**Kick-off: window cleaning robot**

Our customer sells small household appliances online and runs two repair depots. Many of its buyers live in flats where the outside of the glass can't be reached safely. It wants a corded robot that climbs a pane, sprays it and wipes it unattended. Volume is 40,000 a year.

**Use**
- Upright single and double glazing, framed and frameless, indoors and out, 5 to 40 °C, with its own spray running over it.
- It must stop at a frame and at a bare edge, and wipe to within 10 mm of a frame, corners included.
- Climbing speed at least 65 mm/s, with at least 50 ml of liquid on board.

**Size**
- At most 250 x 250 mm and 80 mm high, to pass behind shutters and rails.
- At most 1.5 kg dry. One hand must carry it, and pull it off the glass with 75 N while it still holds.

**Safety**
- After a power cut it stays on the glass for 20 minutes.
- If it falls 2 m into its rope, the attachment must not let go: 700 N along the glass, 350 N square to it.
- IEC 60335-1, and IEC 62133 for any cells.

**Supplied by the customer**
- Adapter, 24 V and 3 A (72 W). Its plug has two 2.4 mm pins 7.8 mm apart, a keyway and two sprung latches. The cord may be pulled with 60 N.
- A 4 mm safety rope and an infrared remote control.

**Cost and service**
- Factory cost at most 50 dollars without accessories. The depots must be able to open it with a screwdriver.

We have moulding, presswork, machining, sheet metal, electronics and final assembly in house. Regular suppliers cover castings, rubber, textiles, springs, extrusions, plating, painting, motors and cells.

The designer's answer:

**What keeps it on the glass**

I plan for 1.3 kg dry plus 0.1 kg of water and wet cloth, which weighs 14 N. A cloth pressed on with about 12 N drags with some 5 N at a friction of 0.4. Climbing therefore takes 19 N.

Magnets with a partner behind the pane would have to work through double glazing, and someone would have to place the partner. Suction needs one side only. A fan draws down a chamber under the body, and outside air presses the robot on.

**Separating grip from wiping**

Two turning cloth discs could both drive and wipe, but then the grip would depend on the cloth that has just been wetted. Rubber tracks drive instead, and the cloth only wipes and seals.

If the cloth were fixed to the chassis, its thickness and wear would decide how much of the suction reached the tracks. So it sits on a floating ABS plate with 1 mm of travel up and 2 mm down. A silicone bellows with a 0.7 mm web closes the gap to the chassis and stays soft in the cold. It encloses 189 cm². At 3.2 kPa that gives 60 N, less 6 N from the plate and foot springs, so 54 N reach the tracks. Climbing then needs a tread friction of 19/54 = 0.35.

The chassis is PC-ABS with a 2 mm floor. Two ribs 12 mm high cross it between the tracks and are braced to the bosses of the track modules, because the suction pulls on the floor and the tracks hold it up.

**A fan under a low lid**

The impeller is 76 mm across and turns at 20,000 rpm. Its rim runs at 80 m/s, so 3.2 kPa is 0.42 of density times speed squared. A 60 mm wheel at the same speed would give 2 kPa and 32 N on the tracks, and the tread would need a friction of 0.6.

The flat brushless motor sits on top of the housing and drives the wheel directly. Housing and impeller are glass-filled nylon. Two ducts turn the exhaust down through the floor beside the tracks, away from the boards. A fence round the rotor keeps leads off it.

At work the fan takes an estimated 36 W, the track motors up to 6 W each and the pump 2 W. That is 50 W of the adapter's 72 W.

**A drive meant to hold without a brake**

Each track needs 9.5 N to climb. Turning on the spot adds about 8.4 N: tread scrub of 0.5 x 54 N x 35 mm, as most of the load sits under the axles, plus 5 N of cloth drag at about 95 mm, over tracks 170 mm apart. At the 14.3 mm pitch radius that makes 0.26 N m.

A spur train would need a brake to hold the robot when the motor is off. A single-start worm with a lead angle of 4.8° holds by itself while the friction in its mesh stays above 0.08. Greased and shaken by the fan, it may come close to that, so the hold is to be tested; if it creeps, the lead angle must shrink. A 24-tooth wheel and two spur stages, 12:28 and 12:30, bring the ratio to 140. The motor's 5.5 mN m at 7,000 rpm becomes 0.33 N m at 50 rpm, with 43% efficiency assumed. With 90 mm of track a turn, that is 75 mm/s.

The cost limit decides for small brushed motors and moulded acetal gears over bought metal gearmotors. The worm is brass, and a ball bearing takes its thrust. The drive shaft runs in bronze bushes either side of the pulley. The inner one carries the most, at 0.33 N m up to 19 N from the pulley and 37 N from the gear; on 5 x 5 mm that is 2.2 MPa.

The idler sits on an eccentric that moves it 0.75 mm each way to set the tension.

**Frames and bare edges**

Each corner has an arm with a free ring and a sprung foot. The ring stands 1.5 mm proud of the body and meets a frame first. The foot drops 2.2 mm past a bare edge, and its 18° sole climbs back. Optical switches read both movements, so no contact gets wet. The drop switch trips at half stroke.

**Twenty minutes without mains**

At full speed the fan would use 12 Wh in 20 minutes. Held at 17,500 rpm it gives 2.4 kPa for about 24 W, or 8 Wh. At 14.8 V, 90% of a 0.65 Ah pack would last 21 minutes, but only 17 once it has aged to 80%. A 1 Ah pack holds 14.8 Wh, and 90% of that lasts 33 minutes when new and 27 when aged. It is flat, 84 x 37 x 15 mm, because the spray hose runs just above it. Tracks and pump stop. The tracks keep 189 cm² x 2.4 kPa less 6 N = 39 N, so 14 N of weight needs a friction of 0.36 if the cloth doesn't help. The fan motor is wound to reach this speed on 12.5 V, which saves a step-up stage.

**Rope, handle and cord**

A 2.5 mm stainless bar with an eye lies across a pocket in the chassis. At 700 N its edge bears on the plastic with about 14 MPa. Two long screws tie it through the chassis into the cover against the 350 N pull.

A rigid handle with the same finger room would stand higher. A flexible strap over a dish leaves about 17 mm for fingers and keeps the height at 70 mm. Webbing under the leather carries the pull. At the strap's 17° rise, 75 N puts 37.5/sin 17° = 128 N into each end, where two posts pass through the strap and the cover.

The inlet fits the customer's plug, with a key and two latch windows. Ribs on its screw boss in the cover take a pull on the cord.

**Water at any tilt**

The polypropylene tank holds about 60 ml. A weighted pick-up on a soft tube falls towards its lowest side, so the robot can spray whichever way it points. A diaphragm pump feeds two nozzles at the front, splayed 12° each way. The tank is at the rear; battery and main board are at the front, away from the filler.

**Tooling for 40,000 a year**

This volume pays for moulds for all shells and gears. Hidden walls have 0.6° of draft, and faces where the mould halves shut have 3°. Motors, gears, shafts, pulleys and tracks are the same on both sides; only gear cases, frames and guards are mirrored. The rope eye is stamped, cloth and foam are die-cut, and bellows and tracks are pressed in rubber tools.

**Assembly and the depot**

Fan, track modules, corner units, tank, pump, battery and main board all go into the chassis from above. All leads end in plugs on the main board. The cover, with its handle and inlet, is plugged in and closed by eight screws from below. The rope eye's two screws follow, then the filler's collar and plug, the plate and the cloth. To open it, the depot pulls out the plug and collar and peels off the cloth; a screwdriver then reaches all ten screws through holes in the plate.

**Check against the brief**

The moved feet and the second infrared receiver called for below aren't yet in the model that follows, and they hold up its release.

- Size: met, 219 x 219 mm over the corner rings and 70 mm high, against 250 x 250 and 80.
- Mass: met by estimate, 1.3 kg dry of 1.5.
- Speed: 75 mm/s by calculation; the friction of 0.35 on wet glass is to be tested.
- Liquid: met, about 60 ml (67 x 28 x 33 mm inside) for the 50 asked.
- Wiping to 10 mm: met along straight frames, at 5.5 mm. Missed in corners, where the feet leave a patch of up to 23 mm square. The feet must move inward from under their rings, which stay to meet the frame, so that the cloth can reach round them; how far, and whether they then still catch a bare edge before the chamber leaks, has to be worked out.
- Stopping at frames and bare edges: to be tested.
- 20 minutes' hold: 33 by calculation; to be tested. Aged to 80%, the pack still gives 14.8 Wh x 0.9 x 0.8 = 10.7 Wh, or 27 minutes; whether the charge also covers 5 °C is to be tested.
- Rope: at 700 N the eye, taken as a free ring, sees a bending stress of 700 x 4.85/π/5.7 = 190 MPa, under its proof stress of about 210 MPa. At 350 N it reaches about 330 MPa, so it may bend but stays under its strength of about 520 MPa; the brief asks only that it doesn't let go. The plastic round it is to be tested at both loads.
- Carrying in one hand: 1.3 kg on a strap with 17 mm beneath it; if large fingers don't fit, the strap must rise. Removal at 75 N: tracks, cloth and feet hold with about 54 + 12 + 2 = 68 N, so it should come off, which a trial must confirm. The posts see 3 MPa of shear and 8 MPa of bending by calculation; the strap's holes and the cover are to be tested.
- Adapter: met at work, 50 W of 72 W. With the fan and both tracks at their current limits it is 2 + 2 x 0.44 + 0.1 for the pump = 3 A, so on the adapter the fan's limit must come down to leave room for tolerances; on the battery it still needs its 2 A. Cord pull of 60 N: to be tested.
- Remote control, 5 to 40 °C, spray and both standards: to be tested. The infrared receiver looks away from the glass; for a robot outside, a second must face it. The fused input and the pack's own protection serve the standards.
- Depot access: met.
- Cost: not costed; parts and labour must be added up against the 50 dollars before release. Brushed motors, moulded gears, shared track parts, no brake and no step-up stage serve it.

Three more weak spots stay open. No shoe backs the track between its pulleys, so most of the load sits under the two axles; if grip falls short, the frame needs one. The tension range is small: it takes up 1.5 mm either way on a 230 mm track, to be compared with the supplier's tolerance. Only a long press on the power button releases the suction; there is no separate stop, and the customer has yet to be asked about that.

design.py (build123d, millimetres) builds the pieces and their assembly, and ends with product, the parts list, where each made piece names the folder of its shop programs. Its other words: bodies: what moves as one, the first standing still; joins: how the copies of a body hold; joints: a tree, each at 0 in the pose drawn; stops: copies that meet at the end of a range; couples: gears, screws, belts and cables; followers: pushed along until they touch; rolls: how it runs on the floor; springs: their two ends; cables: drawn only; order: each copy with the way it comes from, and how far; show: about six seconds of the product at work; along: threaded on before the wire is fixed; window: a spring in windows of both bodies; bends: pressed aside as the other moves; in_place: wound, tied or threaded where it sits; yearly: how many are made in a year; spec: the ratings, loads, sizes and flows of such a product; drives: what moves each axis. Part 1 of 3:

FILE: design.py
"""Tracked window cleaning robot with a suction fan, a floating cloth and a twin spray. The glass is z = 0, the nozzles face -y."""
import functools
from math import acos, atan, cos, degrees, hypot, pi, radians, sin, tan

from build123d import *


CUT = Mode.SUBTRACT
SIDES = (-1, 1)
UP = (Align.CENTER, Align.CENTER, Align.MIN)
DRAFT, LEAST_DRAFT, SHUT_OFF = 0.6, 0.52, 3  # degrees: on hidden walls, ribs and bosses, in bores, and where the mould's halves meet
WALL = 2.5
COVE_R, ROOT_R, LIP_R = 0.8, 0.5, 0.3  # inside corners of the mouldings: where walls meet, at the roots of ribs, and at low lips

# Tapping screws: shank, length, head, head height, pilot hole, clearance hole, boss
SCREW_D, SCREW_L, SCREW_HEAD, SCREW_HEAD_H, PILOT, CLEAR, BOSS = 2.9, 8, 5.5, 2.4, 2.3, 3.3, 6.4
SMALL_D, SMALL_L, SMALL_HEAD, SMALL_HEAD_H, SMALL_PILOT, SMALL_CLEAR, SMALL_BOSS = 2.2, 6.5, 4.2, 1.8, 1.75, 2.6, 5.2
WASHER_D, WASHER_T = 9, 0.8  # ISO 7093 M3

# Cover. A row is half width, half length, corner radius, bow of the sides, bow of the ends, height.
HALF, CORNER_R, RIM_Z, TOP_Z = 108, 13, 13, 57.5
LEAN = 6.3  # of the side walls
EAVE_Z = 41
EAVE = HALF - (EAVE_Z - RIM_Z) * tan(radians(LEAN))
WALL_ROWS = [(HALF, HALF, CORNER_R, 0, 0, RIM_Z), (EAVE, EAVE, CORNER_R, 0, 0, EAVE_Z), (103.2, 103.2, 12.5, 0, 0, 44.7)]
SHOULDER_ROWS = [WALL_ROWS[-1], (94.2, 96.4, 22, 1.6, 0.9, 51.5), (83, 89.3, 33.7, 4, 2.2, TOP_Z)]
CEILING_Z, RIB_W, RIB_H = 54, 1.5, 3
ROOM_R = CORNER_R - WALL - 1  # leaves the corner arms room to swing
ROOM_WALL_ROWS = [(HALF - WALL, HALF - WALL, ROOM_R, 0, 0, RIM_Z), (EAVE - WALL, EAVE - WALL, ROOM_R, 0, 0, EAVE_Z), (101.1, 101.1, 10.4, 0, 0, 44)]
ROOM_SHOULDER_ROWS = [ROOM_WALL_ROWS[-1], (93.6, 95.4, 19.5, 1.4, 0.8, 49.2), (85, 89.7, 29, 3.2, 1.8, CEILING_Z)]
PANEL, PANEL_T, SEAM = (82.3, 88.6, 33, 4, 2.2), 1.5, 0.15
DISH_ROWS = [(35.8, 43.3, 6, 1.5, 1.2, TOP_Z), (29, 36, 9, 1.8, 1.6, 53.6), (19, 25, 10, 1.6, 1.6, 50.6), (7, 10, 5, 0.6, 0.8, 49.5)]
DISH_LAND = 0.7
STITCH_IN, STITCH_L, STITCH_W, STITCH_DEPTH, STITCHES = 3.3, 2.6, 0.6, 0.3, 140
SLOTS, SLOT_W = [((57.2, -68.6), (62.6, -59.6)), ((60, -69), (64.9, -60.8)), ((62.8, -69.3), (66.9, -62.5))], 1.2
SPEAKER_AT, SPEAKER_D, SPEAKER_H, SPEAKER_OPEN = (61.8, -64.6), 20, 4, 16.8
CLIP_X, CLIP_YS, CLIP_GAP, CLIP_Z = -41, (28, 0), 3.7, 49.7  # the forks that keep the button's lead beside the fan

# Handle
ANCHOR_W, ANCHOR_H, ANCHOR_WALL, ANCHOR_SLOPE = 31.8, 5.5, 1.5, 3.8
FRONT_MOUTH_Y, REAR_MOUTH_Y = -69.3, 42.5
POST_IN, POST_X, POST_D, POST_HOLE = 5, 7.5, 5.8, 6.1  # the posts that the strap hangs on
FRONT_POST_Y, REAR_POST_Y = FRONT_MOUTH_Y - POST_IN, REAR_MOUTH_Y + POST_IN
STRAP_POSTS = [(s * POST_X, y) for y in (FRONT_POST_Y, REAR_POST_Y) for s in SIDES]
STRAP_W, STRAP_T, STRAP_TAIL, STRAP_SEAT = 28, 3, 6.1, 7.3
WEBBING_W, WEBBING_T, WEBBING_TAIL, PINCH = 27, 1, 9.7, 0.6  # under the leather, webbing carries the pull
GATE_BACK, GATE_HOLE = 4.2, 5.2  # behind the posts, a hole in the webbing clears the cover's gate, whichever way round the strap is fitted
STRAP_ANGLE, STRAP_R, STRAP_FLAT = 17, 25, 6  # it rises from each anchor over a small radius and a short flat
STRAP_SPAN, STRAP_Y = REAR_MOUTH_Y - FRONT_MOUTH_Y, (REAR_MOUTH_Y + FRONT_MOUTH_Y) / 2
STRAP_CROWN_R = (STRAP_SPAN / 2 - STRAP_FLAT * cos(radians(STRAP_ANGLE))) / sin(radians(STRAP_ANGLE)) - STRAP_R - STRAP_T
THREAD_X, THREAD_PITCH = 11.6, 3.2
CLAMP_L, CLAMP_W, CLAMP_T, CLAMP_R = 26, 8, 1, 2
BUTTON_Y, BUTTON_L, BUTTON_W, BUTTON_TRAVEL = 60.5, 17.2, 12, 1
WINDOW_Y, WINDOW_L, WINDOW_W = 78, 17.4, 10.8
KEY_POSTS, KEY_POST_D = [(s * 11.5, 71) for s in SIDES], 4.6
KEY_BOARD, KEY_BOARD_Y = (30, 32), 69.6
COVER_OPENING, PANEL_OPENING = (14, 29, 1.5), (14, 26, 3)  # over the button board; only its tall parts reach the panel
BUTTON_SKIRT, BUTTON_FLANGE, BUTTON_PLAY = 1, 0.95, 0.25  # pressed at its edge, it tips 1.9 down and stays in its guide of 2.5
SWITCH_H = 4.7  # as fitted: the button takes up 0.3 of the switch's 1.3 of travel

# Spray bezel and nozzles. A trapezoid is half width below, half width above, bottom, top, corner radius.
BEZEL_EDGE, BEZEL_MOUTH, BEZEL_BACK = (38.3, 30.5, 0, 25.5, 4), (34.6, 29.4, 5.2, 24.4, 3), (31.5, 27, -8.8, 8.7, 3)
NOZZLE_X, NOZZLE_D, NOZZLE_L, NOZZLE_TILT, NOZZLE_SPLAY, NOZZLE_SUNK, NOZZLE_RING = 9, 7.1, 5, 10, 12, 0.8, (1.8, 2.5)
NOZZLE_SEAT, NOZZLE_SHANK, NOZZLE_TAPER, SEAT_FLOOR = 6.2, 2.6, NOZZLE_SPLAY + 1, 3.6
# Three slots swirl the water into a cone of 65 degrees. The pump settles at 1.1 bar and 45 ml/min on the two nozzles
ORIFICE, SWIRL_D, SWIRL_SLOT, SWIRL_Z, NOZZLE_BORE, CORE_D, CORE_L = 0.3, 1.1, 0.25, NOZZLE_L - 1.6, 3.1, 2.5, 6
BEZEL = Plane((0, -101.5, 28.8), x_dir=(1, 0, 0), z_dir=(0, -cos(radians(NOZZLE_TILT)), -sin(radians(NOZZLE_TILT))))
FRONT = Plane((0, -HALF, RIM_Z), x_dir=(1, 0, 0), z_dir=(0, -cos(radians(LEAN)), sin(radians(LEAN))))
BEZEL_FACE = Plane(BEZEL.location.inverse() * FRONT.location)
BEZEL_WALL, BEZEL_FLANGE, BEZEL_BLEND = 1.6, WALL + 0.1, 1.5
MANIFOLD_W, MANIFOLD_Z, MANIFOLD_T = 10.6, 5.6, 1.5
BARB_D, BARB_BORE, BARB_L, BARB_RIDGE, BARB_NECK = 3.3, 1.15, 7, 0.35, 0.55  # for 2.5 x 4 silicone tube
HOSE_CLIP = (4.1, 4.8, 3)  # bore as closed, outside, width

# Power inlet
INLET_AT = (-77, -100.3, 37.2)  # the foot of the pocket's back wall
INLET_W, INLET_WALL, INLET_FLOOR, INLET_R = 18.4, 1.1, 1.6, 2.4
PLUG_L, PLUG_W, PLUG_Z, PLUG_OUT, CONTACT_X = 14.2, 7.4, 5.8, 1.8, 3.9
CONTACT_D, CONTACT_L, CONTACT_TAIL, CONTACT_Z, INLET_SCREW_Y = 3.4, 6, 1.6, -5.5, 13
PLUG_KEY, LATCH_WINDOW, LATCH_AT = 3, (3.4, 1.8), (4, 1.2)  # the cord's plug has a keyway and two sprung latches
INLET_RIB_L, INLET_RIB_UP, CROSS_RIB_UP = 11, 0.5, 2  # the ribs of its screw boss: their reach, and how far they end above the tongue and the contacts

# Chassis
FLOOR_Z = 11
WELL_X, WELL_L, WELL_R = (63.3, 101), 107.6, 4.5  # the openings for the tracks
WELL_STEPS = [(72.6, -WELL_L / 2, -38.3), (67.9, -9.7, 18.5)]  # where the floor reaches further: to x, from y to y
TOWERS = [(s * a, t * b) for a, b in ((96.5, 64), (64, 96.5)) for s in SIDES for t in SIDES]
TOWER_Z, TOWER_D, TOWER_BORE = 30, 10.4, 7
EYE_D, GRILLE_Z, GRILLE_HOLE, GRILLE_PITCH = 34, 7.5, 2.6, 3.6
TAP_AT = (47.5, -66)  # where the pressure sensor taps the chamber, beside the battery's cradle
BAY_W, BAY_Y, BAY_Z, BAY_WALL = 21, 92, 26, 2  # the bay of the rope eye
ROPE_X, ROPE_Y, ROPE_Z, ROPE_REACH, ROPE_SCREW_L = 15, 97.6, 18, 2.6, 22
ROPE_SCREWS = [(s * ROPE_X, ROPE_Y) for s in SIDES]
ROPE_T, ROPE_BAR, ROPE_W, ROPE_HOLE = 2.5, (40, 8.6), 13.4, 6
BEAM_X, BEAM_Y, BEAM_Z, BRACE_Z, CHAMBER_RIB_Z = 50, 48.2, 25, 19, 5.5  # the ribs that carry the suction to the tracks

# Floating plate and cloth
PLATE_HALF, PLATE_EDGE, CLOTH_T, PLATE_T = 104, 86.5, 3, 2.5
PLATE_Z = CLOTH_T + PLATE_T
PLATE_UP, PLATE_DOWN = 1, 2
CHAMBER = (88, 150)
GUIDES = [(s * 51, t * 96.5) for s in SIDES for t in SIDES]
GUIDE_D, GUIDE_END_Z, GUIDE_TOP_Z, GUIDE_BORE, CUP_T = 6, 6.4, 20, 10.2, 1.6
CUP_Z = FLOOR_Z - PLATE_UP
# The bellows encloses 189 cm2: 3.2 kPa, less 6 N of springs, put 54 N on the tracks, and climbing takes 19 N.
BELLOWS, BELLOWS_SPAN, BEAD_W, GROOVE_W, GROOVE_H = (105, 161, 10), 8, 2, 1.7, 2.2  # centre line of the plate's bead
OUTER_BEAD = (BELLOWS[0] + 2 * BELLOWS_SPAN, BELLOWS[1] + 2 * BELLOWS_SPAN, BELLOWS[2] + BELLOWS_SPAN)
WEB_Z, WEB_T, BACKING_W = (PLATE_Z + FLOOR_Z) / 2, 0.7, 1.4
TAPE_L, TAPE_W, TAPE_T = 110, 10, 0.5
TAPES = [(0, -84, 0), (0, 84, 0), (-54, 0, 90), (54, 0, 90)]

# Corner units: x runs along the diagonal from the arm's pivot.
FOOT_AT, FOOT_D, FOOT_H, FOOT_R = 98.5, 20.6, 9.8, 2
RING_D, RING_Z, RING_T = 22, 11.2, 1.5  # it stands 1.5 proud of the body, and trips its switch in 0.9
ARM_L, ARM_Z, ARM_T, ARM_WEB, ARM_SWING = 28, 17.8, 1.5, 3, 4
FOOT_DROP, FOOT_RISE, SOLE_R, SOLE_ANGLE = 2.2, 1.2, 2, 18  # dropped, the foot meets the pane's edge with its shallow cone and climbs back
SLEEVE_D, SLEEVE_Z, COLLAR_T, STEM_D, FOOT_FLOOR = 8, 8.5, 1, 4.6, 2.3
FOOT_WALL, FOOT_SEAT_R = 1.6, 4.2  # outside the spring's flat seat, the foot's floor follows the sole
FLAG_Z, FLAG_T = ARM_Z + ARM_T + FOOT_DROP, 1.5
CENTRING_X, CENTRING_D, CENTRING_L, CENTRING_BED, FINGER, WEB_FOOT = 9.5, 4, 10, 0.6, 1.6, 15
SENSOR_Z, SENSOR_BOARD_T, BOARD_POST_X, BOARD_GUIDE_X = 29.6, 1.2, -9, 15.6
LIGHT_Z, VANE_Z, VANE_LAP = 25.8, 27.4, 0.5  # the beams, and how far the swing vanes reach over them
SENSORS = [(13, 0), (20, -6), (20, 6)]  # the drop, and the two ways of swing
SENSOR_BOARD, SLOT_SWITCH = (-21, 24.5, 18), (5.5, 2.6, 4.8)  # the board runs from, to, and is so wide
CORNER_NAMES = ["rear right", "rear left", "front left", "front right"]
CORNERS = [Rot(0, 0, 45 + 90 * k) * Pos(hypot(FOOT_AT, FOOT_AT) - ARM_L, 0, 0) for k in range(4)]

# Track modules, drawn flat: x along the robot, y up from the glass, z outward from the frame's inner face. All
FRAME_X, FRAME_T, GUARD_Z, CASE_WALL, CASE_FLANGE = 73, 2, 22, 1.6, 2.2
TRACK_R, TRACK_W, TRACK_Z, TRACK_PITCH, PULLEY_TEETH, WHEELBASE = 17, 16, 12, 5, 18, 70  # T5 teeth
PITCH_R = PULLEY_TEETH * TRACK_PITCH / 2 / pi
PULLEY_R, PULLEY_W, PULLEY_FLANGE, PULLEY_WEB, HUB, IDLER_HUB = PITCH_R - 0.45, 16.6, 1.2, 2.2, (-6.7, 9.7), (-9.7, 9.7)
CORD_W, CORD_T = 14, 2 * (PITCH_R - PULLEY_R)
DRIVE_AT, IDLER_AT = Vector(WHEELBASE / 2, TRACK_R), Vector(-WHEELBASE / 2, TRACK_R)
# The idler runs on an eccentric, whose lever draws the track to 15 N a run and is then screwed fast: 0.75 each way.
AXLE_D, AXLE_TIP, AXLE_COLLAR, THROW, LEVER_R, LEVER_T, LEVER_SWING, GUARD_T = 9, 5.6, 12.4, 1.5, 21, 1.8, 30, 1.8
PIVOT_AT, LOCK_AT = IDLER_AT + Vector(0, THROW), IDLER_AT + Vector(0, THROW + LEVER_R)
WORM_M, WORM_D, WORM_L, WORM_START, WORM_Z, WHEEL_TEETH = 0.6, 7.2, 12, 1.5, -16.2, 24
FIRST_M, FIRST_TEETH, LAST_M, LAST_TEETH, PINION_TEETH, SHIFT = 0.7, 28, 0.8, 30, 12, 0.3
LAST_ANGLE, FIRST_ANGLE = 144, 192
CLUSTER_AT = DRIVE_AT + Vector(LAST_M * (LAST_TEETH + PINION_TEETH) / 2, 0).rotate(Axis.Z, LAST_ANGLE)
WHEEL_AT = CLUSTER_AT + Vector(FIRST_M * (FIRST_TEETH + PINION_TEETH) / 2, 0).rotate(Axis.Z, FIRST_ANGLE)
WORM_Y = WHEEL_AT.Y + (WORM_M * WHEEL_TEETH + WORM_D) / 2
WORM_LEAD, WORM_TIP_D, WORM_ROOT_D, WORM_GROOVE = pi * WORM_M, WORM_D + 2 * WORM_M, WORM_D - 2.5 * WORM_M, 0.45
WHEEL_HELIX, WHEEL_BACKLASH = degrees(atan(WORM_M / WORM_D)), 0.04  # with the worm's thinned thread the backlash is 0.1, so the centres may close by 0.13
WORM_HUB_D, WORM_HUB_L, WORM_BORE, SET_D, SET_L, MOTOR_FLAT = 5.6, 3.8, 2.02, 1.6, 2, 0.75
SET_Z = WORM_L + WORM_HUB_L / 2
WHEEL_W, WHEEL_L, CLUSTER_Z, CLUSTER_W, CLUSTER_L, OUTPUT_Z, OUTPUT_W = 4.6, 11.8, -11.5, 4.2, 11.2, -6.5, 6.2
WHEEL_Z, WHEEL_HOLLOW, GEAR_ROOM_Z = WORM_Z - WHEEL_W / 2, 9.6, -21.2
PIN_D, PIN_L, WHEEL_PIN_Z, CLUSTER_PIN_Z = 3, 22, -23, -20.2
BEARING, BEARING_X, BEARING_RACE = (2, 6, 3), 19.1, 3.6  # carries the worm's free end, and its thrust both ways
SHAFT_D, SHAFT_FLAT, JOURNAL_D, JOURNAL_L = 5, 1.5, 3, 4.2
INNER_BUSH, OUTER_BUSH = (5, 9, 5), (3, 6, 4)
MOTOR_D, MOTOR_FLATS, MOTOR_L, MOTOR_BOSS, MOTOR_SHAFT, MOTOR_FACE = 24.2, 18.3, 30.5, 8, 2, -3
FRAME_POSTS, CASE_LUGS = [(-4.5, 13), (14, 10)], [(31, 43), (4, 45.5)]
FENDER_R, EAR_Y, EAR_T, EAR_X, EAR_Z = TRACK_R + 2, 20, 2.2, 60.5, (5, 13)
TRACK_SCREWS = [(s * (FRAME_X + z), t * EAR_X) for s in SIDES for t in SIDES for z in EAR_Z]

# Fan: at 20000 rpm it draws 3 l/s at 3.2 kPa through the cloth, for 36 W. All
HOUSING_D, HOUSING_Z, HOUSING_TOP, HOUSING_WALL, GASKET_T = 90, RIM_Z + 0.7, 27, 2, 1
DUCT_L, DUCT_W, DUCT_Y, DUCT_TOP, DUCT_WALL = 126, 28, -24, 20.3, 1.5
HOOD_X, HOOD_Z = (WELL_X[0] + 0.3, FRAME_X - 0.4), 6.5  # the hoods turn the exhaust down through the floor, on to the glass at the tracks
FAN_SCREWS, FAN_EAR_T = [(s * 25, t * 43.4) for s in SIDES for t in SIDES], 2
IMPELLER_D, IMPELLER_Z, IMPELLER_T, SHROUD_Z, VANES, VANE_KEY = 76, 20.5, 1.5, 14, 9, 0.4
FAN_SHAFT, FAN_FLAT, FAN_HUB_D, FAN_HUB_Z, FAN_BOLT_R = 4, 1.5, 11, (15.5, 24), 9.5
FAN_THREAD, FAN_THREAD_L, NUT_AF, NUT_H = 3, 5, 5.5, 4
FENCE_D, FENCE_TOP, FENCE_GAP, FENCE_SLOT = 44.4, 47, 15, 3

# Tank, pump, battery and main board, all
TANK_AT, TANK_W, TANK_H, TANK_L, TANK_WALL = (-13, 51, 29), 70, 31, 35, 1.5  # 60 ml
NECK_AT, NECK_D, NECK_BORE, NECK_END_Y, OUTLET_AT = (-21, 3), 13, 10, 102.3, (0, 3)
SINKER_AT, SINKER_D, SINKER_L = (TANK_AT[0], 73, 19.9), 9, 10  # from the tank's middle it falls to whichever side is down
PICKUP_D, PICKUP_BORE, PICKUP_L = 2.4, 0.85, 4.5  # for soft 1.5 x 2.5 silicone tube
COLLAR_D, COLLAR_Z, STOPPER_T, STOPPER_SQUEEZE, STOPPER_FLOOR = 17.2, (-3.5, 3.9), 1.7, 0.2, (-4.5, -3)  # z runs out from the neck's end
FLAP_X, FLAP_W, SCOOP_D, SCOOP_DEPTH, TETHER_X, TETHER_D, VENT_D = 18, 9, 14, 1.3, -15, 2.4, 3.6
SEAT_Z, TANK_EAR_Y = 20, 9
TANK_SCREWS = [(TANK_AT[0] + s * (TANK_W / 2 + 4.5), TANK_AT[1] + TANK_EAR_Y) for s in SIDES]
FILL_AT = (TANK_AT[0] + NECK_AT[0], NECK_END_Y, TANK_AT[2] + NECK_AT[1])
PUMP_AT, PUMP_HEAD, PUMP_MOTOR, PUMP_PORT_X = (41, 50, 32), (19, 17), (15.5, 19), 4.5
SADDLE_Y, SADDLE_L, SADDLE_X, SADDLE_T, SPIGOT_D, SPIGOT_H = 76.5, 11, 14.5, 2.8, 5, 2.3
PUMP_SCREWS = [(PUMP_AT[0] + s * SADDLE_X, SADDLE_Y) for s in SIDES]
BATTERY, BATTERY_Y, PAD, PAD_X = (84, 37, 15), -68, (12, 20, 9), 28
BOARD, BOARD_Y, BOARD_Z, BOARD_T = (110, 44), -66, 35.5, 1.6
BOARD_HOLES = [(s * 49, t * 16) for s in SIDES for t in SIDES]
BOARD_SCREWS = [(x, y + BOARD_Y) for x, y in BOARD_HOLES]
SOCKETS = {"left track": (-36, 17), "rear left": (-22.5, 17.5), "fan": (-9.8, 17), "button": (3.4, 17.5), "pump": (13.4, 17), "rear right": (22.8, 17.5), "right track": (36.2, 17),
           "inlet": (-38.5, -17), "battery": (-26.2, -17), "speaker": (39, -17), "front left": (-50.5, 0), "front right": (50.5, 0)}


# ---------------------------------------------------------------- sketches and features that many pieces share

def level(z):
    return Plane.XY.offset(z)


def disc(d, z=0, at=((0, 0),)):
    with BuildSketch(level(z)) as sketch:
        with Locations(*at):
            Circle(d / 2)
    return sketch.sketch


def pad(length, width, r, z=0, at=((0, 0),), turn=0):
    with BuildSketch(level(z)) as sketch:
        with Locations(*at):
            RectangleRounded(length, width, r, rotation=turn) if r else Rectangle(length, width, rotation=turn)
    return sketch.sketch


def oval(length, width, z=0, at=((0, 0),)):
    with BuildSketch(level(z)) as sketch:
        with Locations(*at):
            SlotOverall(length, width)
    return sketch.sketch


def band(length, width, r, wide, z, at=((0, 0),)):
    """A strip that runs round a rounded rectangle."""
    with BuildSketch(level(z)) as sketch:
        with Locations(*at):
            RectangleRounded(length + wide, width + wide, r + wide / 2)
            RectangleRounded(length - wide, width - wide, r - wide / 2, mode=CUT)
    return sketch.sketch


def pillow(hx, hy, r, bow_x, bow_y, z, grow=0):
    """A rounded rectangle whose sides bow out, in tangent arcs."""
    hx, hy, r = hx + grow, hy + grow, r + grow
    cx, cy = hx - bow_x - r, hy - bow_y - r
    a, b = 2 * atan(bow_x / cy), 2 * atan(bow_y / cx)
    p, m, q = [(cx + r * cos(t), cy + r * sin(t)) for t in (a, (a + pi / 2 - b) / 2, pi / 2 - b)]
    with BuildSketch(level(z)) as sketch:
        with BuildLine():
            for s in SIDES:
                for ends, middle, bow in (([(s * p[0], -p[1]), (s * p[0], p[1])], (s * hx, 0), bow_x), ([(-q[0], s * q[1]), (q[0], s * q[1])], (0, s * hy), bow_y)):
                    ThreePointArc(ends[0], middle, ends[1]) if bow else Line(*ends)
                for t in SIDES:
                    ThreePointArc(*[(s * x, t * y) for x, y in (p, m, q)])
        make_face()
    return sketch.sketch


def trapezoid(plane, below, above, bottom, top, r, grow=0, foot=None):
    """With foot, the sides run on down by so much and only the top corners are round."""
    slope = (below - above) / (top - bottom)
    low, high, out = bottom - (grow if foot is None else foot), top + grow, grow * hypot(1, slope)
    with BuildSketch(plane) as sketch:
        Polygon(*[(s * (below + out - slope * (y - bottom)), y) for s, y in ((-1, low), (1, low), (1, high), (-1, high))], align=None)
        fillet(sketch.vertices() if foot is None else sketch.vertices().group_by(Axis.Y)[-1], r + grow)
    return sketch.sketch


def flatted(d, flat, z, sides=(1,)):
    """The section of a shaft with a flat toward +x, or on both sides."""
    with BuildSketch(level(z)) as sketch:
        Circle(d / 2)
        with Locations(*[(s * (flat + d / 2), 0) for s in sides]):
            Rectangle(d, d, mode=CUT)
    return sketch.sketch


def tapered(sketch, to, draft=DRAFT):
    """Solids from a level sketch to the height to, narrowing on the way."""
    solids = []
    for face in sketch.faces():
        way = Vector(0, 0, to - face.center().Z)
        solid = Solid.extrude(face, way)
        walls = [f for f in solid.faces() if abs(f.normal_at().Z) < 0.5]
        solids.append(solid.draft(walls, Plane(face.center(), z_dir=way), draft) if draft else solid)
    return solids


def rise(sketch, to, mode=Mode.ADD, draft=DRAFT):
    """Extrudes a sketch to a height, with draft."""
    add(tapered(sketch, to, draft), mode=mode)


def straight(sketch, to, mode=Mode.ADD):
    rise(sketch, to, mode, draft=0)


def rounded(solid, way, r):
    """The solid with the edge of its top (way = 1) or its bottom (-1) rounded."""
    return solid.fillet(r, solid.faces().sort_by(Axis.Z)[-1 if way > 0 else 0].edges())


def roots(part, z, way=1):
    """The inside corners where walls, ribs and bosses stand on the level face at z, or with way = -1 hang from it."""
    faces = [(face, way * (face.center(CenterOf.MASS).Z - z)) for face in part.faces()]
    floor = {edge for face, height in faces if abs(height) < 1e-4 and way * face.normal_at().Z > 0.99 for edge in face.edges()}
    return ShapeList(edge for face, height in faces if height > 0.01 for edge in face.edges() if edge in floor)


def rooted(sketch, to, r=COVE_R, draft=DRAFT):
    """Ribs or bosses that rise from a level sketch with a fillet round the foot, which runs into those of their neighbours."""
    z, solids = sketch.vertices()[0].Z, []
    way = 1 if to > z else -1
    for solid in tapered(sketch, to, draft):
        box = solid.bounding_box()
        wall = tapered(pad(box.size.X + 6, box.size.Y + 6, 0, z, [(box.center().X, box.center().Y)]), z - way, 0)[0]
        stood = solid.fuse(wall)
        solids.append(stood.fillet(r, roots(stood, z, way)).cut(wall))
    add(solids)


def bore(d, start, to, at=((0, 0),)):
    straight(disc(d, start, at), to, CUT)


def pilots(at, mouth, to, d=PILOT):
    """Cored holes for tapping screws."""
    rise(disc(d, mouth, at), to, CUT, draft=LEAST_DRAFT)


def screw_bosses(at, start, to, d=BOSS, pilot=PILOT, depth=None, root=COVE_R):
    """Bosses from a wall at start, d across at their ends, cored down to the wall or by depth."""
    rooted(disc(d + 2 * abs(to - start) * tan(radians(DRAFT)), start, at), to, root)
    pilots(at, to, start if depth is None else to + depth * (1 if start > to else -1), pilot)


def ribs(lines, to):
    """Ribs on the chassis's floor, each from one point to another."""
    runs = [(Vector(start), Vector(end) - Vector(start)) for start, end in lines]
    rooted(Sketch([pad(run.length, RIB_W, 0, RIM_Z, [start + run / 2], degrees(atan(run.Y / run.X))).face() for start, run in runs]), to, ROOT_R)


def turned(*points, mode=Mode.ADD):
    """Revolves an outline of (radius, z) about z."""
    with BuildSketch(Plane.XZ) as sketch:
        with BuildLine():
            Polyline(*points, close=True)
        make_face()
    revolve(sketch.sketch.faces(), Axis.Z, mode=mode)


def barb(at, start, way, through, ridge=0, d=BARB_D, length=BARB_L, passage=BARB_BORE):
    """A hose nipple that stands on a wall and is bored through it. A hose under pressure closes behind a ridge; suction draws the others on."""
    root, neck = Plane((*at, start), z_dir=(0, 0, way)), BARB_NECK * length
    add(Solid.make_cylinder(d / 2, neck, root) if ridge else Solid.make_cone(d / 2 + 0.05, d / 2, neck, root))
    add(Solid.make_cone(d / 2 + ridge, 0.45 * d, length - neck, root.offset(neck)))
    rise(disc(passage, start + way * length, [at]), start - way * through, CUT, LEAST_DRAFT)


def lead_in(part, z, within, size=0.5):
    """Chamfers the mouth of a bore on the axis."""
    chamfer([edge for edge in part.edges().filter_by_position(Axis.Z, z - 0.01, z + 0.01) if hypot((edge @ 0.5).X, (edge @ 0.5).Y) < within], size)


def on_corners(*points):
    return [tuple((corner * Pos(*p)).position)[:2] for corner in CORNERS for p in points]


def mirrored(part):
    with BuildPart() as other:
        add(part)
        mirror(about=Plane.XY, mode=Mode.REPLACE)
    return other.part


# ---------------------------------------------------------------- cover, panel and handle

def shell_body(wall_rows, shoulder_rows):
    with BuildPart() as body:
        loft([pillow(*row) for row in wall_rows], ruled=True)
        loft([pillow(*row) for row in shoulder_rows])
    return body.part


@functools.cache
def skin():
    return shell_body(WALL_ROWS, SHOULDER_ROWS)


def dish(sink=0):
    with BuildPart() as body:
        loft([pillow(*row[:5], row[5] - sink, grow=sink / 4) for row in DISH_ROWS])
    return body.part


@functools.cache
def cover_room():
    """The room under the cover, less the dish."""
    with BuildPart() as room:
        add(shell_body(ROOM_WALL_ROWS, ROOM_SHOULDER_ROWS))
        add(dish(WALL), mode=CUT)
    return room.part


def bezel_notch():
    edge = trapezoid(FRONT.offset(1), *BEZEL_EDGE, grow=SEAM, foot=3).face()
    return Solid.extrude(edge.translate((0, 0, -sin(radians(LEAN + NOZZLE_TILT)))), BEZEL.z_dir * -5)


def bay_notch():
    return tapered(pad(BAY_W + 2 * SEAM, 12, 0, FLOOR_Z, [(0, HALF)]), BAY_Z + SEAM, SHUT_OFF)[0]


def inlet_notch():
    x, y, z = INLET_AT
    notch = tapered(pad(INLET_W + 0.7, 12, 0, TOP_Z, [(x, y + INLET_WALL + 0.3 - 6)]), z - INLET_FLOOR - SEAM)[0]
    return notch.fillet(INLET_R + SEAM, notch.faces().sort_by(Axis.Z)[0].edges().filter_by(Axis.Y))


def fill_openings(grow=0):
    """In the rear wall: the holes for the filler's collar and the stopper's tether, and the finger scoop under its flap."""
    x, y, z = FILL_AT
    holes = [Solid.make_cone(d / 2 + grow, d / 2 + 1 + grow, 28, Plane((x + aside, y - 1, z), z_dir=(0, 1, 0))) for d, aside in ((COLLAR_D, 0), (TETHER_D + 0.2, TETHER_X))]
    floor = Plane((x + FLAP_X, HALF - (z - RIM_Z) * tan(radians(LEAN)) - SCOOP_DEPTH, z), z_dir=(0, cos(radians(LEAN)), sin(radians(LEAN))))
    return [*holes, Solid.make_cone(SCOOP_D / 2 - SCOOP_DEPTH, SCOOP_D / 2 + 0.2, SCOOP_DEPTH + 0.2, floor)]


def panel_area(z, play):
    with BuildSketch(level(z)) as sketch:
        add(pillow(*PANEL, 0, grow=play))
        add(pillow(*DISH_ROWS[0][:5], 0, grow=DISH_LAND + SEAM - play), mode=CUT)
        with Locations((0, REAR_POST_Y - 1)):
            RectangleRounded(2 * (POST_X + 4.6 - play), 2 * (STRAP_SEAT - play), 1, mode=CUT)  # the strap's seat
    return sketch.sketch


@functools.cache
def make_cover():
    inlet_screw = [(INLET_AT[0], INLET_AT[1] + INLET_SCREW_Y)]
    with BuildPart() as room:
        add(cover_room())
        for at, z, d in ((TOWERS + ROPE_SCREWS, TOWER_Z, BOSS), (inlet_screw, INLET_AT[2], SMALL_BOSS)):  # screw bosses
            rise(disc(d + 0.5, TOP_Z, at), z, CUT)
        ties = [Location((x * 1.05, y, 0)) if abs(x) > abs(y) else Location((x, y * 1.05, 0), 90) for x, y in TOWERS + ROPE_SCREWS]
        rise(pad(9, 1.6, 0, CEILING_Z, ties), TOWER_Z + 2, CUT)  # ribs that tie them to the wall
        rise(pad(RIB_W, INLET_RIB_L, 0, CEILING_Z, [(x, y - INLET_RIB_L / 2) for x, y in inlet_screw]), INLET_AT[2] + INLET_RIB_UP, CUT)  # between the contacts, a rib takes a pull on the cord
        rise(pad(2 * INLET_RIB_L, RIB_W, 0, CEILING_Z, inlet_screw), INLET_AT[2] + PLUG_Z + CROSS_RIB_UP, CUT)  # over the leads, a rib takes a pull to the side
        rise(pad(RIB_W, 200, 0, CEILING_Z, [(s * 20, 0) for s in SIDES]) + pad(200, RIB_W, 0, CEILING_Z, [(0, s * 24) for s in SIDES]), CEILING_Z - RIB_H, CUT)  # ribs under the handle
        rise(pad(1.4, 4, 0, CEILING_Z, [(CLIP_X + s * (CLIP_GAP + 1.4) / 2, y) for s in SIDES for y in CLIP_YS]), CLIP_Z - 2.2, CUT)
    with BuildPart() as cover:
        add(skin())
        add(room.part, mode=CUT)
        add(dish(), mode=CUT)
        straight(panel_area(TOP_Z, SEAM), TOP_Z - PANEL_T, CUT)
        add([bezel_notch(), inlet_notch()], mode=CUT)
        add([bay_notch(), *fill_openings()], mode=CUT)
        straight(band(SPEAKER_D + 1.7, SPEAKER_D + 1.7, SPEAKER_D / 2 + 0.8, 1.3, CEILING_Z + 0.5, [SPEAKER_AT]), CEILING_Z - 2)
        pilots(TOWERS + ROPE_SCREWS, TOWER_Z, 46.5)
        pilots(inlet_screw, INLET_AT[2], 47, SMALL_PILOT)
        bore(POST_HOLE, TOP_Z, CEILING_Z - 1, STRAP_POSTS)
        bore(KEY_POST_D + 0.3, TOP_Z, CEILING_Z, KEY_POSTS)
        bore(SPEAKER_OPEN, TOP_Z, CEILING_Z, [SPEAKER_AT])
        straight(pad(*COVER_OPENING, TOP_Z, [(0, KEY_BOARD_Y + 0.7)]), CEILING_Z, CUT)
    return cover.part


def make_top_panel():
    seam = pillow(*PANEL, 0, grow=-STITCH_IN).wire()
    stitches = [Plane(seam @ (k / STITCHES), x_dir=seam % (k / STITCHES), z_dir=(0, 0, 1)).location for k in range(STITCHES)]
    with BuildPart() as panel:
        straight(panel_area(0, 0), PANEL_T)
        chamfer(panel.faces().sort_by(Axis.Z)[-1].outer_wire().edges(), 0.4)
        with BuildSketch():  # the speaker's slots
            for start, end in SLOTS:
                SlotCenterPoint((Vector(start) + Vector(end)) / 2, end, SLOT_W)
        extrude(amount=PANEL_T, mode=CUT)
        bore(POST_HOLE, 0, PANEL_T, STRAP_POSTS[:2])
        bore(KEY_POST_D + 0.3, 0, PANEL_T, KEY_POSTS)
        straight(pad(*PANEL_OPENING, 0, [(0, KEY_BOARD_Y)]), PANEL_T, CUT)
        straight(pad(STITCH_L, STITCH_W, 0, PANEL_T, [place for place in stitches if abs(place.position.X) > ANCHOR_W / 2]), PANEL_T - STITCH_DEPTH, CUT)
    return panel.part


def anchor_plan(width, start, end, mouth_r, r, z):
    """Nearly square at the strap's mouth, and round at the far end."""
    with BuildSketch(level(z)) as sketch:
        with Locations((0, (start + end) / 2)):
            Rectangle(width, end - start)
        fillet(sketch.vertices().group_by(Axis.Y)[0], mouth_r)
        fillet(sketch.vertices().group_by(Axis.Y)[-1], r)
    return sketch.sketch


def anchor_body(length, inset=0):
    """The outside of an anchor, or with inset its room: y = 0 runs through the posts, and the strap leaves toward -y."""
    height, radii = ANCHOR_H - inset, (1, 1.4) if inset else (0.7, 2)
    slope = ANCHOR_SLOPE * height / ANCHOR_H
    start, end = inset - POST_IN, length - POST_IN - 1.25 * inset
    with BuildPart() as body:
        loft([anchor_plan(ANCHOR_W - 2 * inset, start, end, *radii, 0), anchor_plan(ANCHOR_W - 2 * inset - 0.3, start + 0.15, end - slope, *radii, height)], ruled=True)
        fillet(body.faces().sort_by(Axis.Z)[-1].edges(), COVE_R if inset else 0.5)
    return body.part


def anchor_mouth():
    return tapered(pad(STRAP_W + 0.6, 4, 0, 0, [(0, 1 - POST_IN)]), STRAP_T + 0.1, SHUT_OFF)[0]


def anchor(length):
    under = ANCHOR_H - ANCHOR_WALL
    with BuildPart() as body:
        add(anchor_body(length))
        add([anchor_body(length, ANCHOR_WALL), anchor_mouth()], mode=CUT)
        straight(pad(STRAP_W - 2, 1, 0, under, [(0, 0), (0, POST_D / 2 + 0.2)]), STRAP_T - PINCH)  # the ribs that pinch the strap
        screw_bosses([(s * POST_X, 0) for s in SIDES], under, CEILING_Z - TOP_Z + 0.1, POST_D, depth=7.6, root=ROOT_R)
    return body.part


def make_front_anchor():
    return anchor(PANEL[1] + FRONT_MOUTH_Y)


def make_rear_anchor():
    under, button = ANCHOR_H - ANCHOR_WALL, [(0, BUTTON_Y - REAR_POST_Y)]
    opening = (BUTTON_L + 2 * BUTTON_PLAY, BUTTON_W + 2 * BUTTON_PLAY)
    with BuildPart() as body:
        add(anchor(PANEL[1] - REAR_MOUTH_Y))
        straight(pad(opening[0] + 2.2, opening[1] + 2.2, 2.8, under, button), under - BUTTON_SKIRT)  # the button's guide
        straight(pad(*opening, 1.7, ANCHOR_H, button), under - BUTTON_SKIRT, CUT)
        straight(pad(WINDOW_L + 0.2, WINDOW_W + 0.2, 1.6, ANCHOR_H, [(0, WINDOW_Y - REAR_POST_Y)]), under, CUT)
        screw_bosses([(x, y - REAR_POST_Y) for x, y in KEY_POSTS], under, CEILING_Z - TOP_Z + 0.1, KEY_POST_D, SMALL_PILOT, root=ROOT_R)
    return body.part


def make_power_button():
    foot = -BUTTON_SKIRT - BUTTON_FLANGE
    with BuildPart() as button:
        straight(pad(BUTTON_L, BUTTON_W, 1.5, -BUTTON_SKIRT), ANCHOR_WALL)
        straight(pad(BUTTON_L + 2.6, BUTTON_W + 1.2, 1, -BUTTON_SKIRT), foot)  # a flange all round
        rise(pad(BUTTON_L - 2.2, BUTTON_W - 2.2, 0.6, foot), 0, CUT)
        straight(pad(3.2, 1, 0) + pad(1, 3.2, 0), CEILING_Z + SWITCH_H - (TOP_Z + ANCHOR_H - ANCHOR_WALL))  # the stem
    return button.part


def make_window():
    with BuildPart() as window:
        straight(pad(WINDOW_L, WINDOW_W, 1.5), ANCHOR_WALL)
        straight(pad(WINDOW_L + 4, WINDOW_W - 3, 0.8), -1)  # a wing under the wall at each side
    return window.part


def strap_side(low, high, tail):
    """A layer of the strap seen from the side, between two heights above its underside."""
    a = radians(STRAP_ANGLE)
    with BuildSketch(Plane.YZ) as sketch:
        with BuildLine():
            for h in (low, high):
                r = STRAP_R + STRAP_T - h
                foot = Vector(STRAP_SPAN / 2, h)
                knee = foot + Vector(-r * sin(a), r * (1 - cos(a)))
                crown = knee + Vector(-cos(a), sin(a)) * STRAP_FLAT
                Line(foot + Vector(tail, 0), foot)
                TangentArc(foot, knee, tangent=(-1, 0))
                Line(knee, crown)
                TangentArc(crown, (0, crown.Y + (STRAP_CROWN_R + h) * (1 - cos(a))), tangent=(-cos(a), sin(a)))
            Line((STRAP_SPAN / 2 + tail, low), (STRAP_SPAN / 2 + tail, high))
            mirror(about=Plane.YZ)
        make_face()
    return sketch.sketch


LEATHER, WEBBING = (WEBBING_T, STRAP_T, STRAP_W, STRAP_TAIL), (0, WEBBING_T, WEBBING_W, WEBBING_TAIL)


def strap_layer(low, high, width, tail):
    with BuildPart() as layer:
        extrude(strap_side(low, high, POST_IN + tail), width / 2, both=True)
        bore(POST_HOLE, 0, STRAP_T, [(x, y - STRAP_Y) for x, y in STRAP_POSTS])
    return layer.part


def make_strap():
    return strap_layer(*LEATHER)


def make_strap_webbing():
    with BuildPart() as webbing:
        add(strap_layer(*WEBBING))
        bore(GATE_HOLE, 0, WEBBING_T, [(0, s * (STRAP_SPAN / 2 + POST_IN + GATE_BACK)) for s in SIDES])
    return webbing.part


def make_stitching():
    with BuildPart() as thread:
        extrude(strap_side(STRAP_T, STRAP_T + 0.3, 0.05), 0.3, both=True)
        with BuildPart(mode=CUT):  # it dips between stitches
            extrude(strap_side(STRAP_T + 0.06, STRAP_T + 1, 1), 1, both=True)
            with GridLocations(0, THREAD_PITCH, 1, round(STRAP_SPAN / THREAD_PITCH) + 2):
                Box(3, THREAD_PITCH - 1, 40, mode=CUT)
    return thread.part


def make_strap_clamp():
    with BuildPart() as clamp:
        straight(pad(CLAMP_L, CLAMP_W, CLAMP_R), CLAMP_T)
        bore(CLEAR, 0, CLAMP_T, [(s * POST_X, 0) for s in SIDES])
    return clamp.part


# ---------------------------------------------------------------- power inlet and spray head

def inlet_screw_hole():
    return Solid.make_cylinder(SMALL_CLEAR / 2, 8, Plane((0, -INLET_FLOOR - 1, -INLET_SCREW_Y), z_dir=(0, 1, 0)))


def latch_window(side, reach=3):
    """Through a side wall of the pocket: a latch of the plug snaps into it."""
    wall = Plane((side * (INLET_W / 2 - INLET_WALL - 0.4), *LATCH_AT), x_dir=(0, 1, 0), z_dir=(side, 0, 0))
    return tapered(pad(*LATCH_WINDOW, 0), reach, -DRAFT)[0].moved(wall.location)


INLET = Plane(INLET_AT, x_dir=(1, 0, 0), z_dir=(0, -1, 0))


def make_inlet():
    contacts = [(s * CONTACT_X, PLUG_Z) for s in SIDES]
    with BuildPart() as inlet:
        rise(pad(INLET_W, 20, INLET_R, -INLET_WALL, [(0, 10 - INLET_FLOOR)]), 9)
        add(skin().moved(INLET.location.inverse()), mode=Mode.INTERSECT)
        rise(pad(INLET_W - 2 * INLET_WALL + 0.3, 30, INLET_R - 0.8, 9, [(0, 14.9)]), 0, CUT)
        straight(oval(PLUG_L, PLUG_W, 0, [(0, PLUG_Z)]), PLUG_OUT)
        chamfer(inlet.faces().filter_by(Plane.XY).sort_by(Axis.Z)[-1].edges(), 0.5)
        straight(pad(PLUG_KEY, PLUG_Z, 0, 0, [(0, PLUG_Z / 2 - 0.5)]), PLUG_OUT - 0.7)  # the key
        add([latch_window(s) for s in SIDES], mode=CUT)
        rise(disc(CONTACT_D + 2, -INLET_WALL, contacts), CONTACT_Z - 1)
        rise(pad(13, INLET_FLOOR, 0, -INLET_WALL, [(0, -INLET_FLOOR / 2)]), -INLET_SCREW_Y - 3.5)  # the tongue for the screw
        bore(CONTACT_D, PLUG_OUT, CONTACT_Z, contacts)
        rise(disc(CONTACT_D + 1, PLUG_OUT, contacts), PLUG_OUT - 0.6, CUT, draft=45)
        bore(CONTACT_TAIL + 0.2, CONTACT_Z, CONTACT_Z - 1, contacts)
        add(inlet_screw_hole(), mode=CUT)
    return inlet.part


def bezel_recess():
    with BuildPart() as recess:
        loft([trapezoid(BEZEL_FACE, *BEZEL_MOUTH), trapezoid(Plane.XY, *BEZEL_BACK)], ruled=True)
        fillet(recess.faces().filter_by(Plane.XY).edges(), BEZEL_BLEND)
    return recess.part


def nozzle_place(side):
    return Pos(side * NOZZLE_X, 0, -NOZZLE_SUNK) * Rot(0, side * NOZZLE_SPLAY, 0)


def nozzle_seats():
    """Tapered a degree more than the nozzles splay, so that they draw straight."""
    slope = tan(radians(NOZZLE_TAPER))
    with BuildPart() as seat:
        turned((0, -SEAT_FLOOR), (NOZZLE_SEAT / 2 - SEAT_FLOOR * slope, -SEAT_FLOOR), (NOZZLE_SEAT / 2, 0), (NOZZLE_D / 2 + 0.1, 0), (NOZZLE_D / 2 + 0.1 + 2 * slope, 2), (0, 2))
    return [seat.part.moved(nozzle_place(s)) for s in SIDES]


def make_nozzle_bezel():
    flange = BEZEL_FACE.offset(-BEZEL_FLANGE)
    slant = cos(radians(LEAN + NOZZLE_TILT))
    with BuildPart() as bezel:
        extrude(trapezoid(BEZEL_FACE, *BEZEL_EDGE, foot=3), (BEZEL_FLANGE + 0.1) / slant, dir=(0, 0, -1))
        extrude(trapezoid(flange, BEZEL_EDGE[0] + 3, BEZEL_EDGE[1] + 3, 0, BEZEL_EDGE[3] + 2, 4, foot=3), BEZEL_WALL / slant, dir=(0, 0, -1))  # lies behind the cover
        split(bisect_by=Plane(BEZEL.location.inverse() * Pos(0, 0, RIM_Z)))
        loft([trapezoid(flange.offset(-0.5), *BEZEL_MOUTH[:2], BEZEL_MOUTH[2] + 0.7, BEZEL_MOUTH[3] + 0.7, 3, grow=BEZEL_WALL), trapezoid(level(-BEZEL_WALL), *BEZEL_BACK, grow=BEZEL_WALL - 0.2)], ruled=True)
        add(bezel_recess(), mode=CUT)
        rise(oval(2 * NOZZLE_X + MANIFOLD_W, MANIFOLD_W, -BEZEL_WALL), -MANIFOLD_Z)  # the chamber that feeds both nozzles
        rise(oval(2 * NOZZLE_X + MANIFOLD_W - 3, MANIFOLD_W - 3, -MANIFOLD_Z), -SEAT_FLOOR, CUT)
        rise(pad(2 * NOZZLE_X - NOZZLE_SEAT - 3, MANIFOLD_W - 3.4, 1, -SEAT_FLOOR), -BEZEL_WALL, CUT)
        add(nozzle_seats(), mode=CUT)
    return bezel.part


def make_manifold():
    with BuildPart() as cap:
        straight(oval(2 * NOZZLE_X + MANIFOLD_W, MANIFOLD_W), -MANIFOLD_T)
        straight(oval(2 * NOZZLE_X + MANIFOLD_W - 3.2, MANIFOLD_W - 3.2), 0.6)
        barb((0, 0), -MANIFOLD_T, -1, MANIFOLD_T + 0.6, BARB_RIDGE)
    return cap.part


def make_nozzle():
    r, shank, (inner, outer) = NOZZLE_D / 2, NOZZLE_SEAT / 2 - 0.03, NOZZLE_RING
    with BuildPart() as nozzle:
        turned((NOZZLE_BORE / 2 + 0.06, -NOZZLE_SHANK), (shank - NOZZLE_SHANK * tan(radians(NOZZLE_TAPER)), -NOZZLE_SHANK), (shank, 0), (r, 0), (r - 0.1, NOZZLE_L - 0.3), (r - 0.4, NOZZLE_L),
               (outer, NOZZLE_L), (outer - 0.1, NOZZLE_L - 0.5), (inner + 0.1, NOZZLE_L - 0.5), (inner, NOZZLE_L), (0.8, NOZZLE_L), (ORIFICE / 2, NOZZLE_L - 0.4), (ORIFICE / 2, NOZZLE_L - 0.8),
               (SWIRL_D / 2, SWIRL_Z + 0.4), (SWIRL_D / 2, SWIRL_Z), (NOZZLE_BORE / 2, SWIRL_Z))
        with PolarLocations(0, 3):  # slots into the swirl chamber, and ribs that grip the pin which roofs them
            straight(pad(NOZZLE_BORE / 2 - 0.1, SWIRL_SLOT, 0, SWIRL_Z, [(NOZZLE_BORE / 4 - 0.05, (SWIRL_D - SWIRL_SLOT) / 2 - 0.02)]), SWIRL_Z + SWIRL_SLOT, CUT)
            straight(pad(0.8, 0.9, 0, SWIRL_Z, [(0.03 - CORE_D / 2 - 0.4, 0)]), SWIRL_Z - 3)
    return nozzle.part


# ---------------------------------------------------------------- chassis and floating plate

def groove_ribs(length, width, r, start, to):
    """Two ribs that take a bead of the bellows between them."""
    for s in SIDES:
        step = s * (GROOVE_W + 1.25)
        rooted(band(length + step, width + step, r + step / 2, 1.25, start), to, LIP_R, 0)


def bay_rooms(wall=0):
    """The rope's bay, and the pocket that the eye's two ends bear in; with wall, their outsides."""
    bay = pad(BAY_W + 2 * (wall - BAY_WALL), 30, 1.5 + wall, FLOOR_Z, [(0, BAY_Y + BAY_WALL - wall + 15)])
    play = 0.4 + 2 * wall
    pocket = pad(ROPE_BAR[0] + play, ROPE_BAR[1] + play, 2 + wall, FLOOR_Z, [(0, ROPE_Y)])
    return [*tapered(bay, BAY_Z - BAY_WALL + wall, SHUT_OFF), *tapered(pocket, ROPE_Z + wall)]


@functools.cache
def centring_cradle():
    """The pocket that holds an arm's spring by both ends. The arm's fingers enter the slots in its ends, and its sides stop the arm's web."""
    wide, top, lead = CENTRING_D + 0.5, ARM_Z - 0.4, 1.4
    stop = ARM_WEB / 2 / cos(radians(ARM_SWING)) + (CENTRING_X + wide / 2 + 1.4) * tan(radians(ARM_SWING))
    middle = [(CENTRING_X, 0)]
    with BuildPart() as cradle:
        with BuildSketch(level(RIM_Z)) as walls:
            with Locations(*middle):
                Rectangle(wide + 2.8, CENTRING_L + 4)
                Rectangle(wide, CENTRING_L, mode=CUT)
                Rectangle(wide + 4, 2 * stop, mode=CUT)
                Rectangle(FINGER + 1.1, CENTRING_L + 5, mode=CUT)
        rooted(walls.sketch, top, ROOT_R)
        loft([pad(wide, CENTRING_L, 0, top - lead, middle), pad(wide + 0.1, CENTRING_L + 2 * lead, 0, top, middle)], mode=CUT)  # it closes the spring as this is pushed in
        straight(pad(1.4, CENTRING_L - 2, 0, RIM_Z, middle), RIM_Z + CENTRING_BED)
    return cradle.part

@functools.cache
def make_chassis():
    floor_half = HALF + (RIM_Z - FLOOR_Z) * tan(radians(DRAFT))
    lip, lip_y = 1.4, HALF - WALL - 0.45 - 0.7
    with BuildPart() as bay:
        add(bay_rooms(BAY_WALL))
        add(skin(), mode=Mode.INTERSECT)
    with BuildPart() as chassis:
        with BuildSketch(level(FLOOR_Z)) as floor:
            Rectangle(2 * floor_half, 2 * floor_half)
            with Locations(*on_corners((ARM_L, 0))):
                Circle(RING_D / 2 + 2.4, mode=CUT)
            add([f for f in floor.faces() if f.area < 100], mode=CUT)
            fillet(floor.vertices(), 0.6)
        rise(floor.sketch, RIM_Z)
        add(bay.part)
        fillet(roots(chassis, RIM_Z), COVE_R)
        # two beams, braced to the tracks' bosses and the cover's towers
        ribs([((-BEAM_X - 1, t * BEAM_Y), (BEAM_X + 1, t * BEAM_Y)) for t in SIDES], BEAM_Z)
        ribs([((s * BEAM_X, t * BEAM_Y), (s * x, t * y)) for s in SIDES for t in SIDES for x, y in (TRACK_SCREWS[-2], TOWERS[-1])], BRACE_Z)
        with BuildSketch(level(FLOOR_Z)) as wells:
            with Locations(*[(s * sum(WELL_X) / 2, 0) for s in SIDES]):
                Rectangle(WELL_X[1] - WELL_X[0], WELL_L)
            for x, start, end in WELL_STEPS:
                with Locations((0, (start + end) / 2)):
                    Rectangle(2 * x, end - start, mode=CUT)
            fillet(wells.vertices().filter_by(lambda v: abs(v.Y) < WELL_L / 2 - 1), 0.3)
            fillet(wells.vertices().filter_by(lambda v: abs(v.Y) > WELL_L / 2 - 1), WELL_R)
        straight(wells.sketch, RIM_Z, CUT)
        # the lip that locates the cover, and the buttresses behind the bezel
        rooted(pad(lip, 156, 0.5, RIM_Z, [(s * lip_y, 0) for s in SIDES]), RIM_Z + 2.5, LIP_R, 0)
        rooted(pad(34, lip, 0.5, RIM_Z, [(s * 61, t * lip_y) for s in SIDES for t in SIDES]), RIM_Z + 2.5, LIP_R, 0)
        back = HALF - (BEZEL_FLANGE + BEZEL_WALL + 0.05) / cos(radians(LEAN))
        for s in SIDES:
            loft([pad(2, 10, 0, RIM_Z, [(s * 37.5, 5 - back)]), pad(1.5, 3, 0, RIM_Z + 14, [(s * 37.5, 1.5 - back + 14 * tan(radians(LEAN)))])], ruled=True)
        # the rope's bay, with posts that its screws tie to the cover, and ribs that spread a fall's pull along the floor
        rooted(disc(BOSS + 1.4, ROPE_Z + BAY_WALL, ROPE_SCREWS), TOWER_Z, ROOT_R)
        rise(pad(2 * ROPE_X, RIB_W + 0.5, 0, ROPE_Z, [(0, ROPE_Y)]), BAY_Z - 1)
        ribs([((s * ROPE_BAR[0] / 2, y), (s * (GUIDES[-1][0] - 3), y)) for s in SIDES for y in (ROPE_Y - 3.5, ROPE_Y + 3.5)], BRACE_Z)
        add(bay_rooms(), mode=CUT)
        rise(disc(CLEAR + 0.25, ROPE_Z, ROPE_SCREWS), TOWER_Z, CUT, LEAST_DRAFT)
        # towers for the cover's screws
        rooted(disc(TOWER_D, RIM_Z, TOWERS), TOWER_Z)
        add([rounded(room, 1, ROOT_R) for room in tapered(disc(TOWER_BORE, FLOOR_Z, TOWERS), TOWER_Z - 2)], mode=CUT)
        bore(CLEAR, TOWER_Z, TOWER_Z - 2, TOWERS)
        # spring pockets and guide posts of the plate
        rooted(disc(GUIDE_BORE + 3.2, RIM_Z, GUIDES), GUIDE_TOP_Z + 1.8)
        add([rounded(room, 1, ROOT_R) for room in tapered(disc(GUIDE_BORE, FLOOR_Z, GUIDES), GUIDE_TOP_Z)], mode=CUT)
        screw_bosses(GUIDES, GUIDE_TOP_Z, GUIDE_END_Z, GUIDE_D - 0.1, root=ROOT_R)
        barb(TAP_AT, RIM_Z, 1, RIM_Z - FLOOR_Z)  # the pressure tap
        # bosses
        screw_bosses(TRACK_SCREWS + TANK_SCREWS, RIM_Z, SEAT_Z, depth=6.8)
        rooted(disc(BOSS + 1.6, RIM_Z, PUMP_SCREWS), SEAT_Z)
        screw_bosses(PUMP_SCREWS, SEAT_Z, SEAT_Z + SPIGOT_H, SPIGOT_D, depth=9, root=LIP_R)  # the screws tighten on these, not on the rubber
        screw_bosses(BOARD_SCREWS, RIM_Z, BOARD_Z, BOSS - 0.4, depth=12)
        screw_bosses(on_corners((0, 0), (BOARD_POST_X, 0)), RIM_Z, SENSOR_Z, SMALL_BOSS, SMALL_PILOT, depth=9, root=ROOT_R)
        with Locations(*CORNERS):
            add(centring_cradle())
            rooted(pad(1.8, 3.6, 0, RIM_Z, [(BOARD_GUIDE_X, s * (SENSOR_BOARD[2] / 2 + 1.75)) for s in SIDES]), SENSOR_Z + SENSOR_BOARD_T, ROOT_R)  # they line the board up
        # the battery's cradle, which also stiffens the floor
        rooted(band(BATTERY[0] + 2, BATTERY[1] + 2, 3, 1.5, RIM_Z, [(0, BATTERY_Y)]), RIM_Z + 6, ROOT_R)
        straight(pad(TANK_W - 10, 1.5, 0.5, RIM_Z, [(TANK_AT[0], TANK_AT[1] + TANK_L - 5)]), TANK_AT[2] - TANK_H / 2 + 0.3)
        # the bellows' seat
        groove_ribs(*OUTER_BEAD, FLOOR_Z, FLOOR_Z - GROOVE_H)
        rooted(band(*BELLOWS, BACKING_W, FLOOR_Z), WEB_Z + WEB_T / 2 + PLATE_UP, LIP_R, 0)  # backs the bellows' inner bead when the plate is pushed to its stop
        # ribs in the suction chamber, and the fan's intake and grille
        with BuildSketch(level(FLOOR_Z)) as grid:
            add(pad(RIB_W, CHAMBER[1] - 4, 0, 0, [(s * x, 0) for s in SIDES for x in (28, 39)]))
            add(pad(CHAMBER[0] - 4, RIB_W, 0, 0, [(0, s * y) for s in SIDES for y in (26, 52, 70)]))
            fillet(grid.vertices(), ROOT_R + 0.2)
        rooted(grid.sketch, CHAMBER_RIB_Z, ROOT_R)
        rooted(disc(EYE_D + 7, FLOOR_Z), GRILLE_Z, draft=30)
        add(rounded(tapered(disc(EYE_D, RIM_Z), GRILLE_Z + 1.8, 2)[0], -1, COVE_R), mode=CUT)
        bore(GRILLE_HOLE, GRILLE_Z, GRILLE_Z + 1.8, [(0, 0), *(place for ring in range(1, 5) for place in PolarLocations(ring * GRILLE_PITCH, 6 * ring).locations)])
        # the fan's bosses hang into the chamber and stay shut
        rooted(disc(BOSS, FLOOR_Z, FAN_SCREWS), 5.2)
        straight(disc(BOSS, RIM_Z, FAN_SCREWS), HOUSING_Z)
        pilots(FAN_SCREWS, HOUSING_Z, 6.8)
    return chassis.part


def plate_outline(z, inset=0):
    with BuildSketch(level(z)) as sketch:
        for turn in (0, 90):
            Rectangle(2 * (PLATE_EDGE - inset), 2 * (PLATE_HALF - inset), rotation=turn)
        fillet(sketch.vertices().filter_by(lambda v: max(abs(v.X), abs(v.Y)) > PLATE_EDGE + 1), 3 - inset)
        fillet(sketch.vertices().filter_by(lambda v: abs(abs(v.X) - abs(v.Y)) < 0.1), 10 + inset)
    return sketch.sketch


def tape_places():
    return [Location((x, y, 0), turn) for x, y, turn in TAPES]


@functools.cache
def make_pad_plate():
    wells = [(s * (sum(WELL_X) / 2 + 0.1), 0) for s in SIDES]
    with BuildPart() as plate:
        rise(plate_outline(CLOTH_T), CUP_Z - 1.5)
        rise(plate_outline(CUP_Z - 1.5, 1.6), PLATE_Z, CUT)
        straight(pad(WELL_X[1] - WELL_X[0], WELL_L - 1, 3, CLOTH_T, wells), PLATE_Z, CUT)
        straight(pad(*CHAMBER, 5, CLOTH_T), PLATE_Z, CUT)
        groove_ribs(*BELLOWS, PLATE_Z, PLATE_Z + GROOVE_H)
        straight(band(*OUTER_BEAD, BACKING_W, PLATE_Z), WEB_Z - WEB_T / 2 - PLATE_UP)  # pushed to its stop, the plate drives the outer bead home with this
        straight(pad(1.3, 38, 0.5, PLATE_Z, [(s * x, t * 77) for x in (71, 80) for s in SIDES for t in SIDES]), PLATE_Z + 2.5)  # ribs
        rise(disc(GUIDE_BORE + 3, PLATE_Z, GUIDES), CUP_Z)
        rise(disc(WASHER_D + 0.9, CLOTH_T, GUIDES), GUIDE_END_Z + PLATE_DOWN, CUT)
        bore(GUIDE_D + 0.6, CUP_Z, CUP_Z - CUP_T, GUIDES)
        bore(TOWER_BORE, CLOTH_T, PLATE_Z, TOWERS + ROPE_SCREWS)  # to the cover's screws, outside the bellows
        straight(pad(TAPE_L + 0.6, TAPE_W + 0.6, 2.3, CLOTH_T, tape_places()), CLOTH_T + TAPE_T, CUT)
    return plate.part


def cloth_outline():
    with BuildSketch() as sketch:
        add(plate_outline(0))
        RectangleRounded(CHAMBER[0] + 2, CHAMBER[1] + 2, 6, mode=CUT)
        with Locations(*[(s * (WELL_X[0] - 0.5 + 30), 0) for s in SIDES]):
            RectangleRounded(60, WELL_L + 2, 4, mode=CUT)
    return sketch.sketch


def make_cloth():
    with BuildPart() as cloth:
        extrude(cloth_outline(), CLOTH_T)
    return cloth.part


def make_hook_tape():
    with BuildPart() as tape:
        straight(pad(TAPE_L, TAPE_W, 2), TAPE_T)
    return tape.part
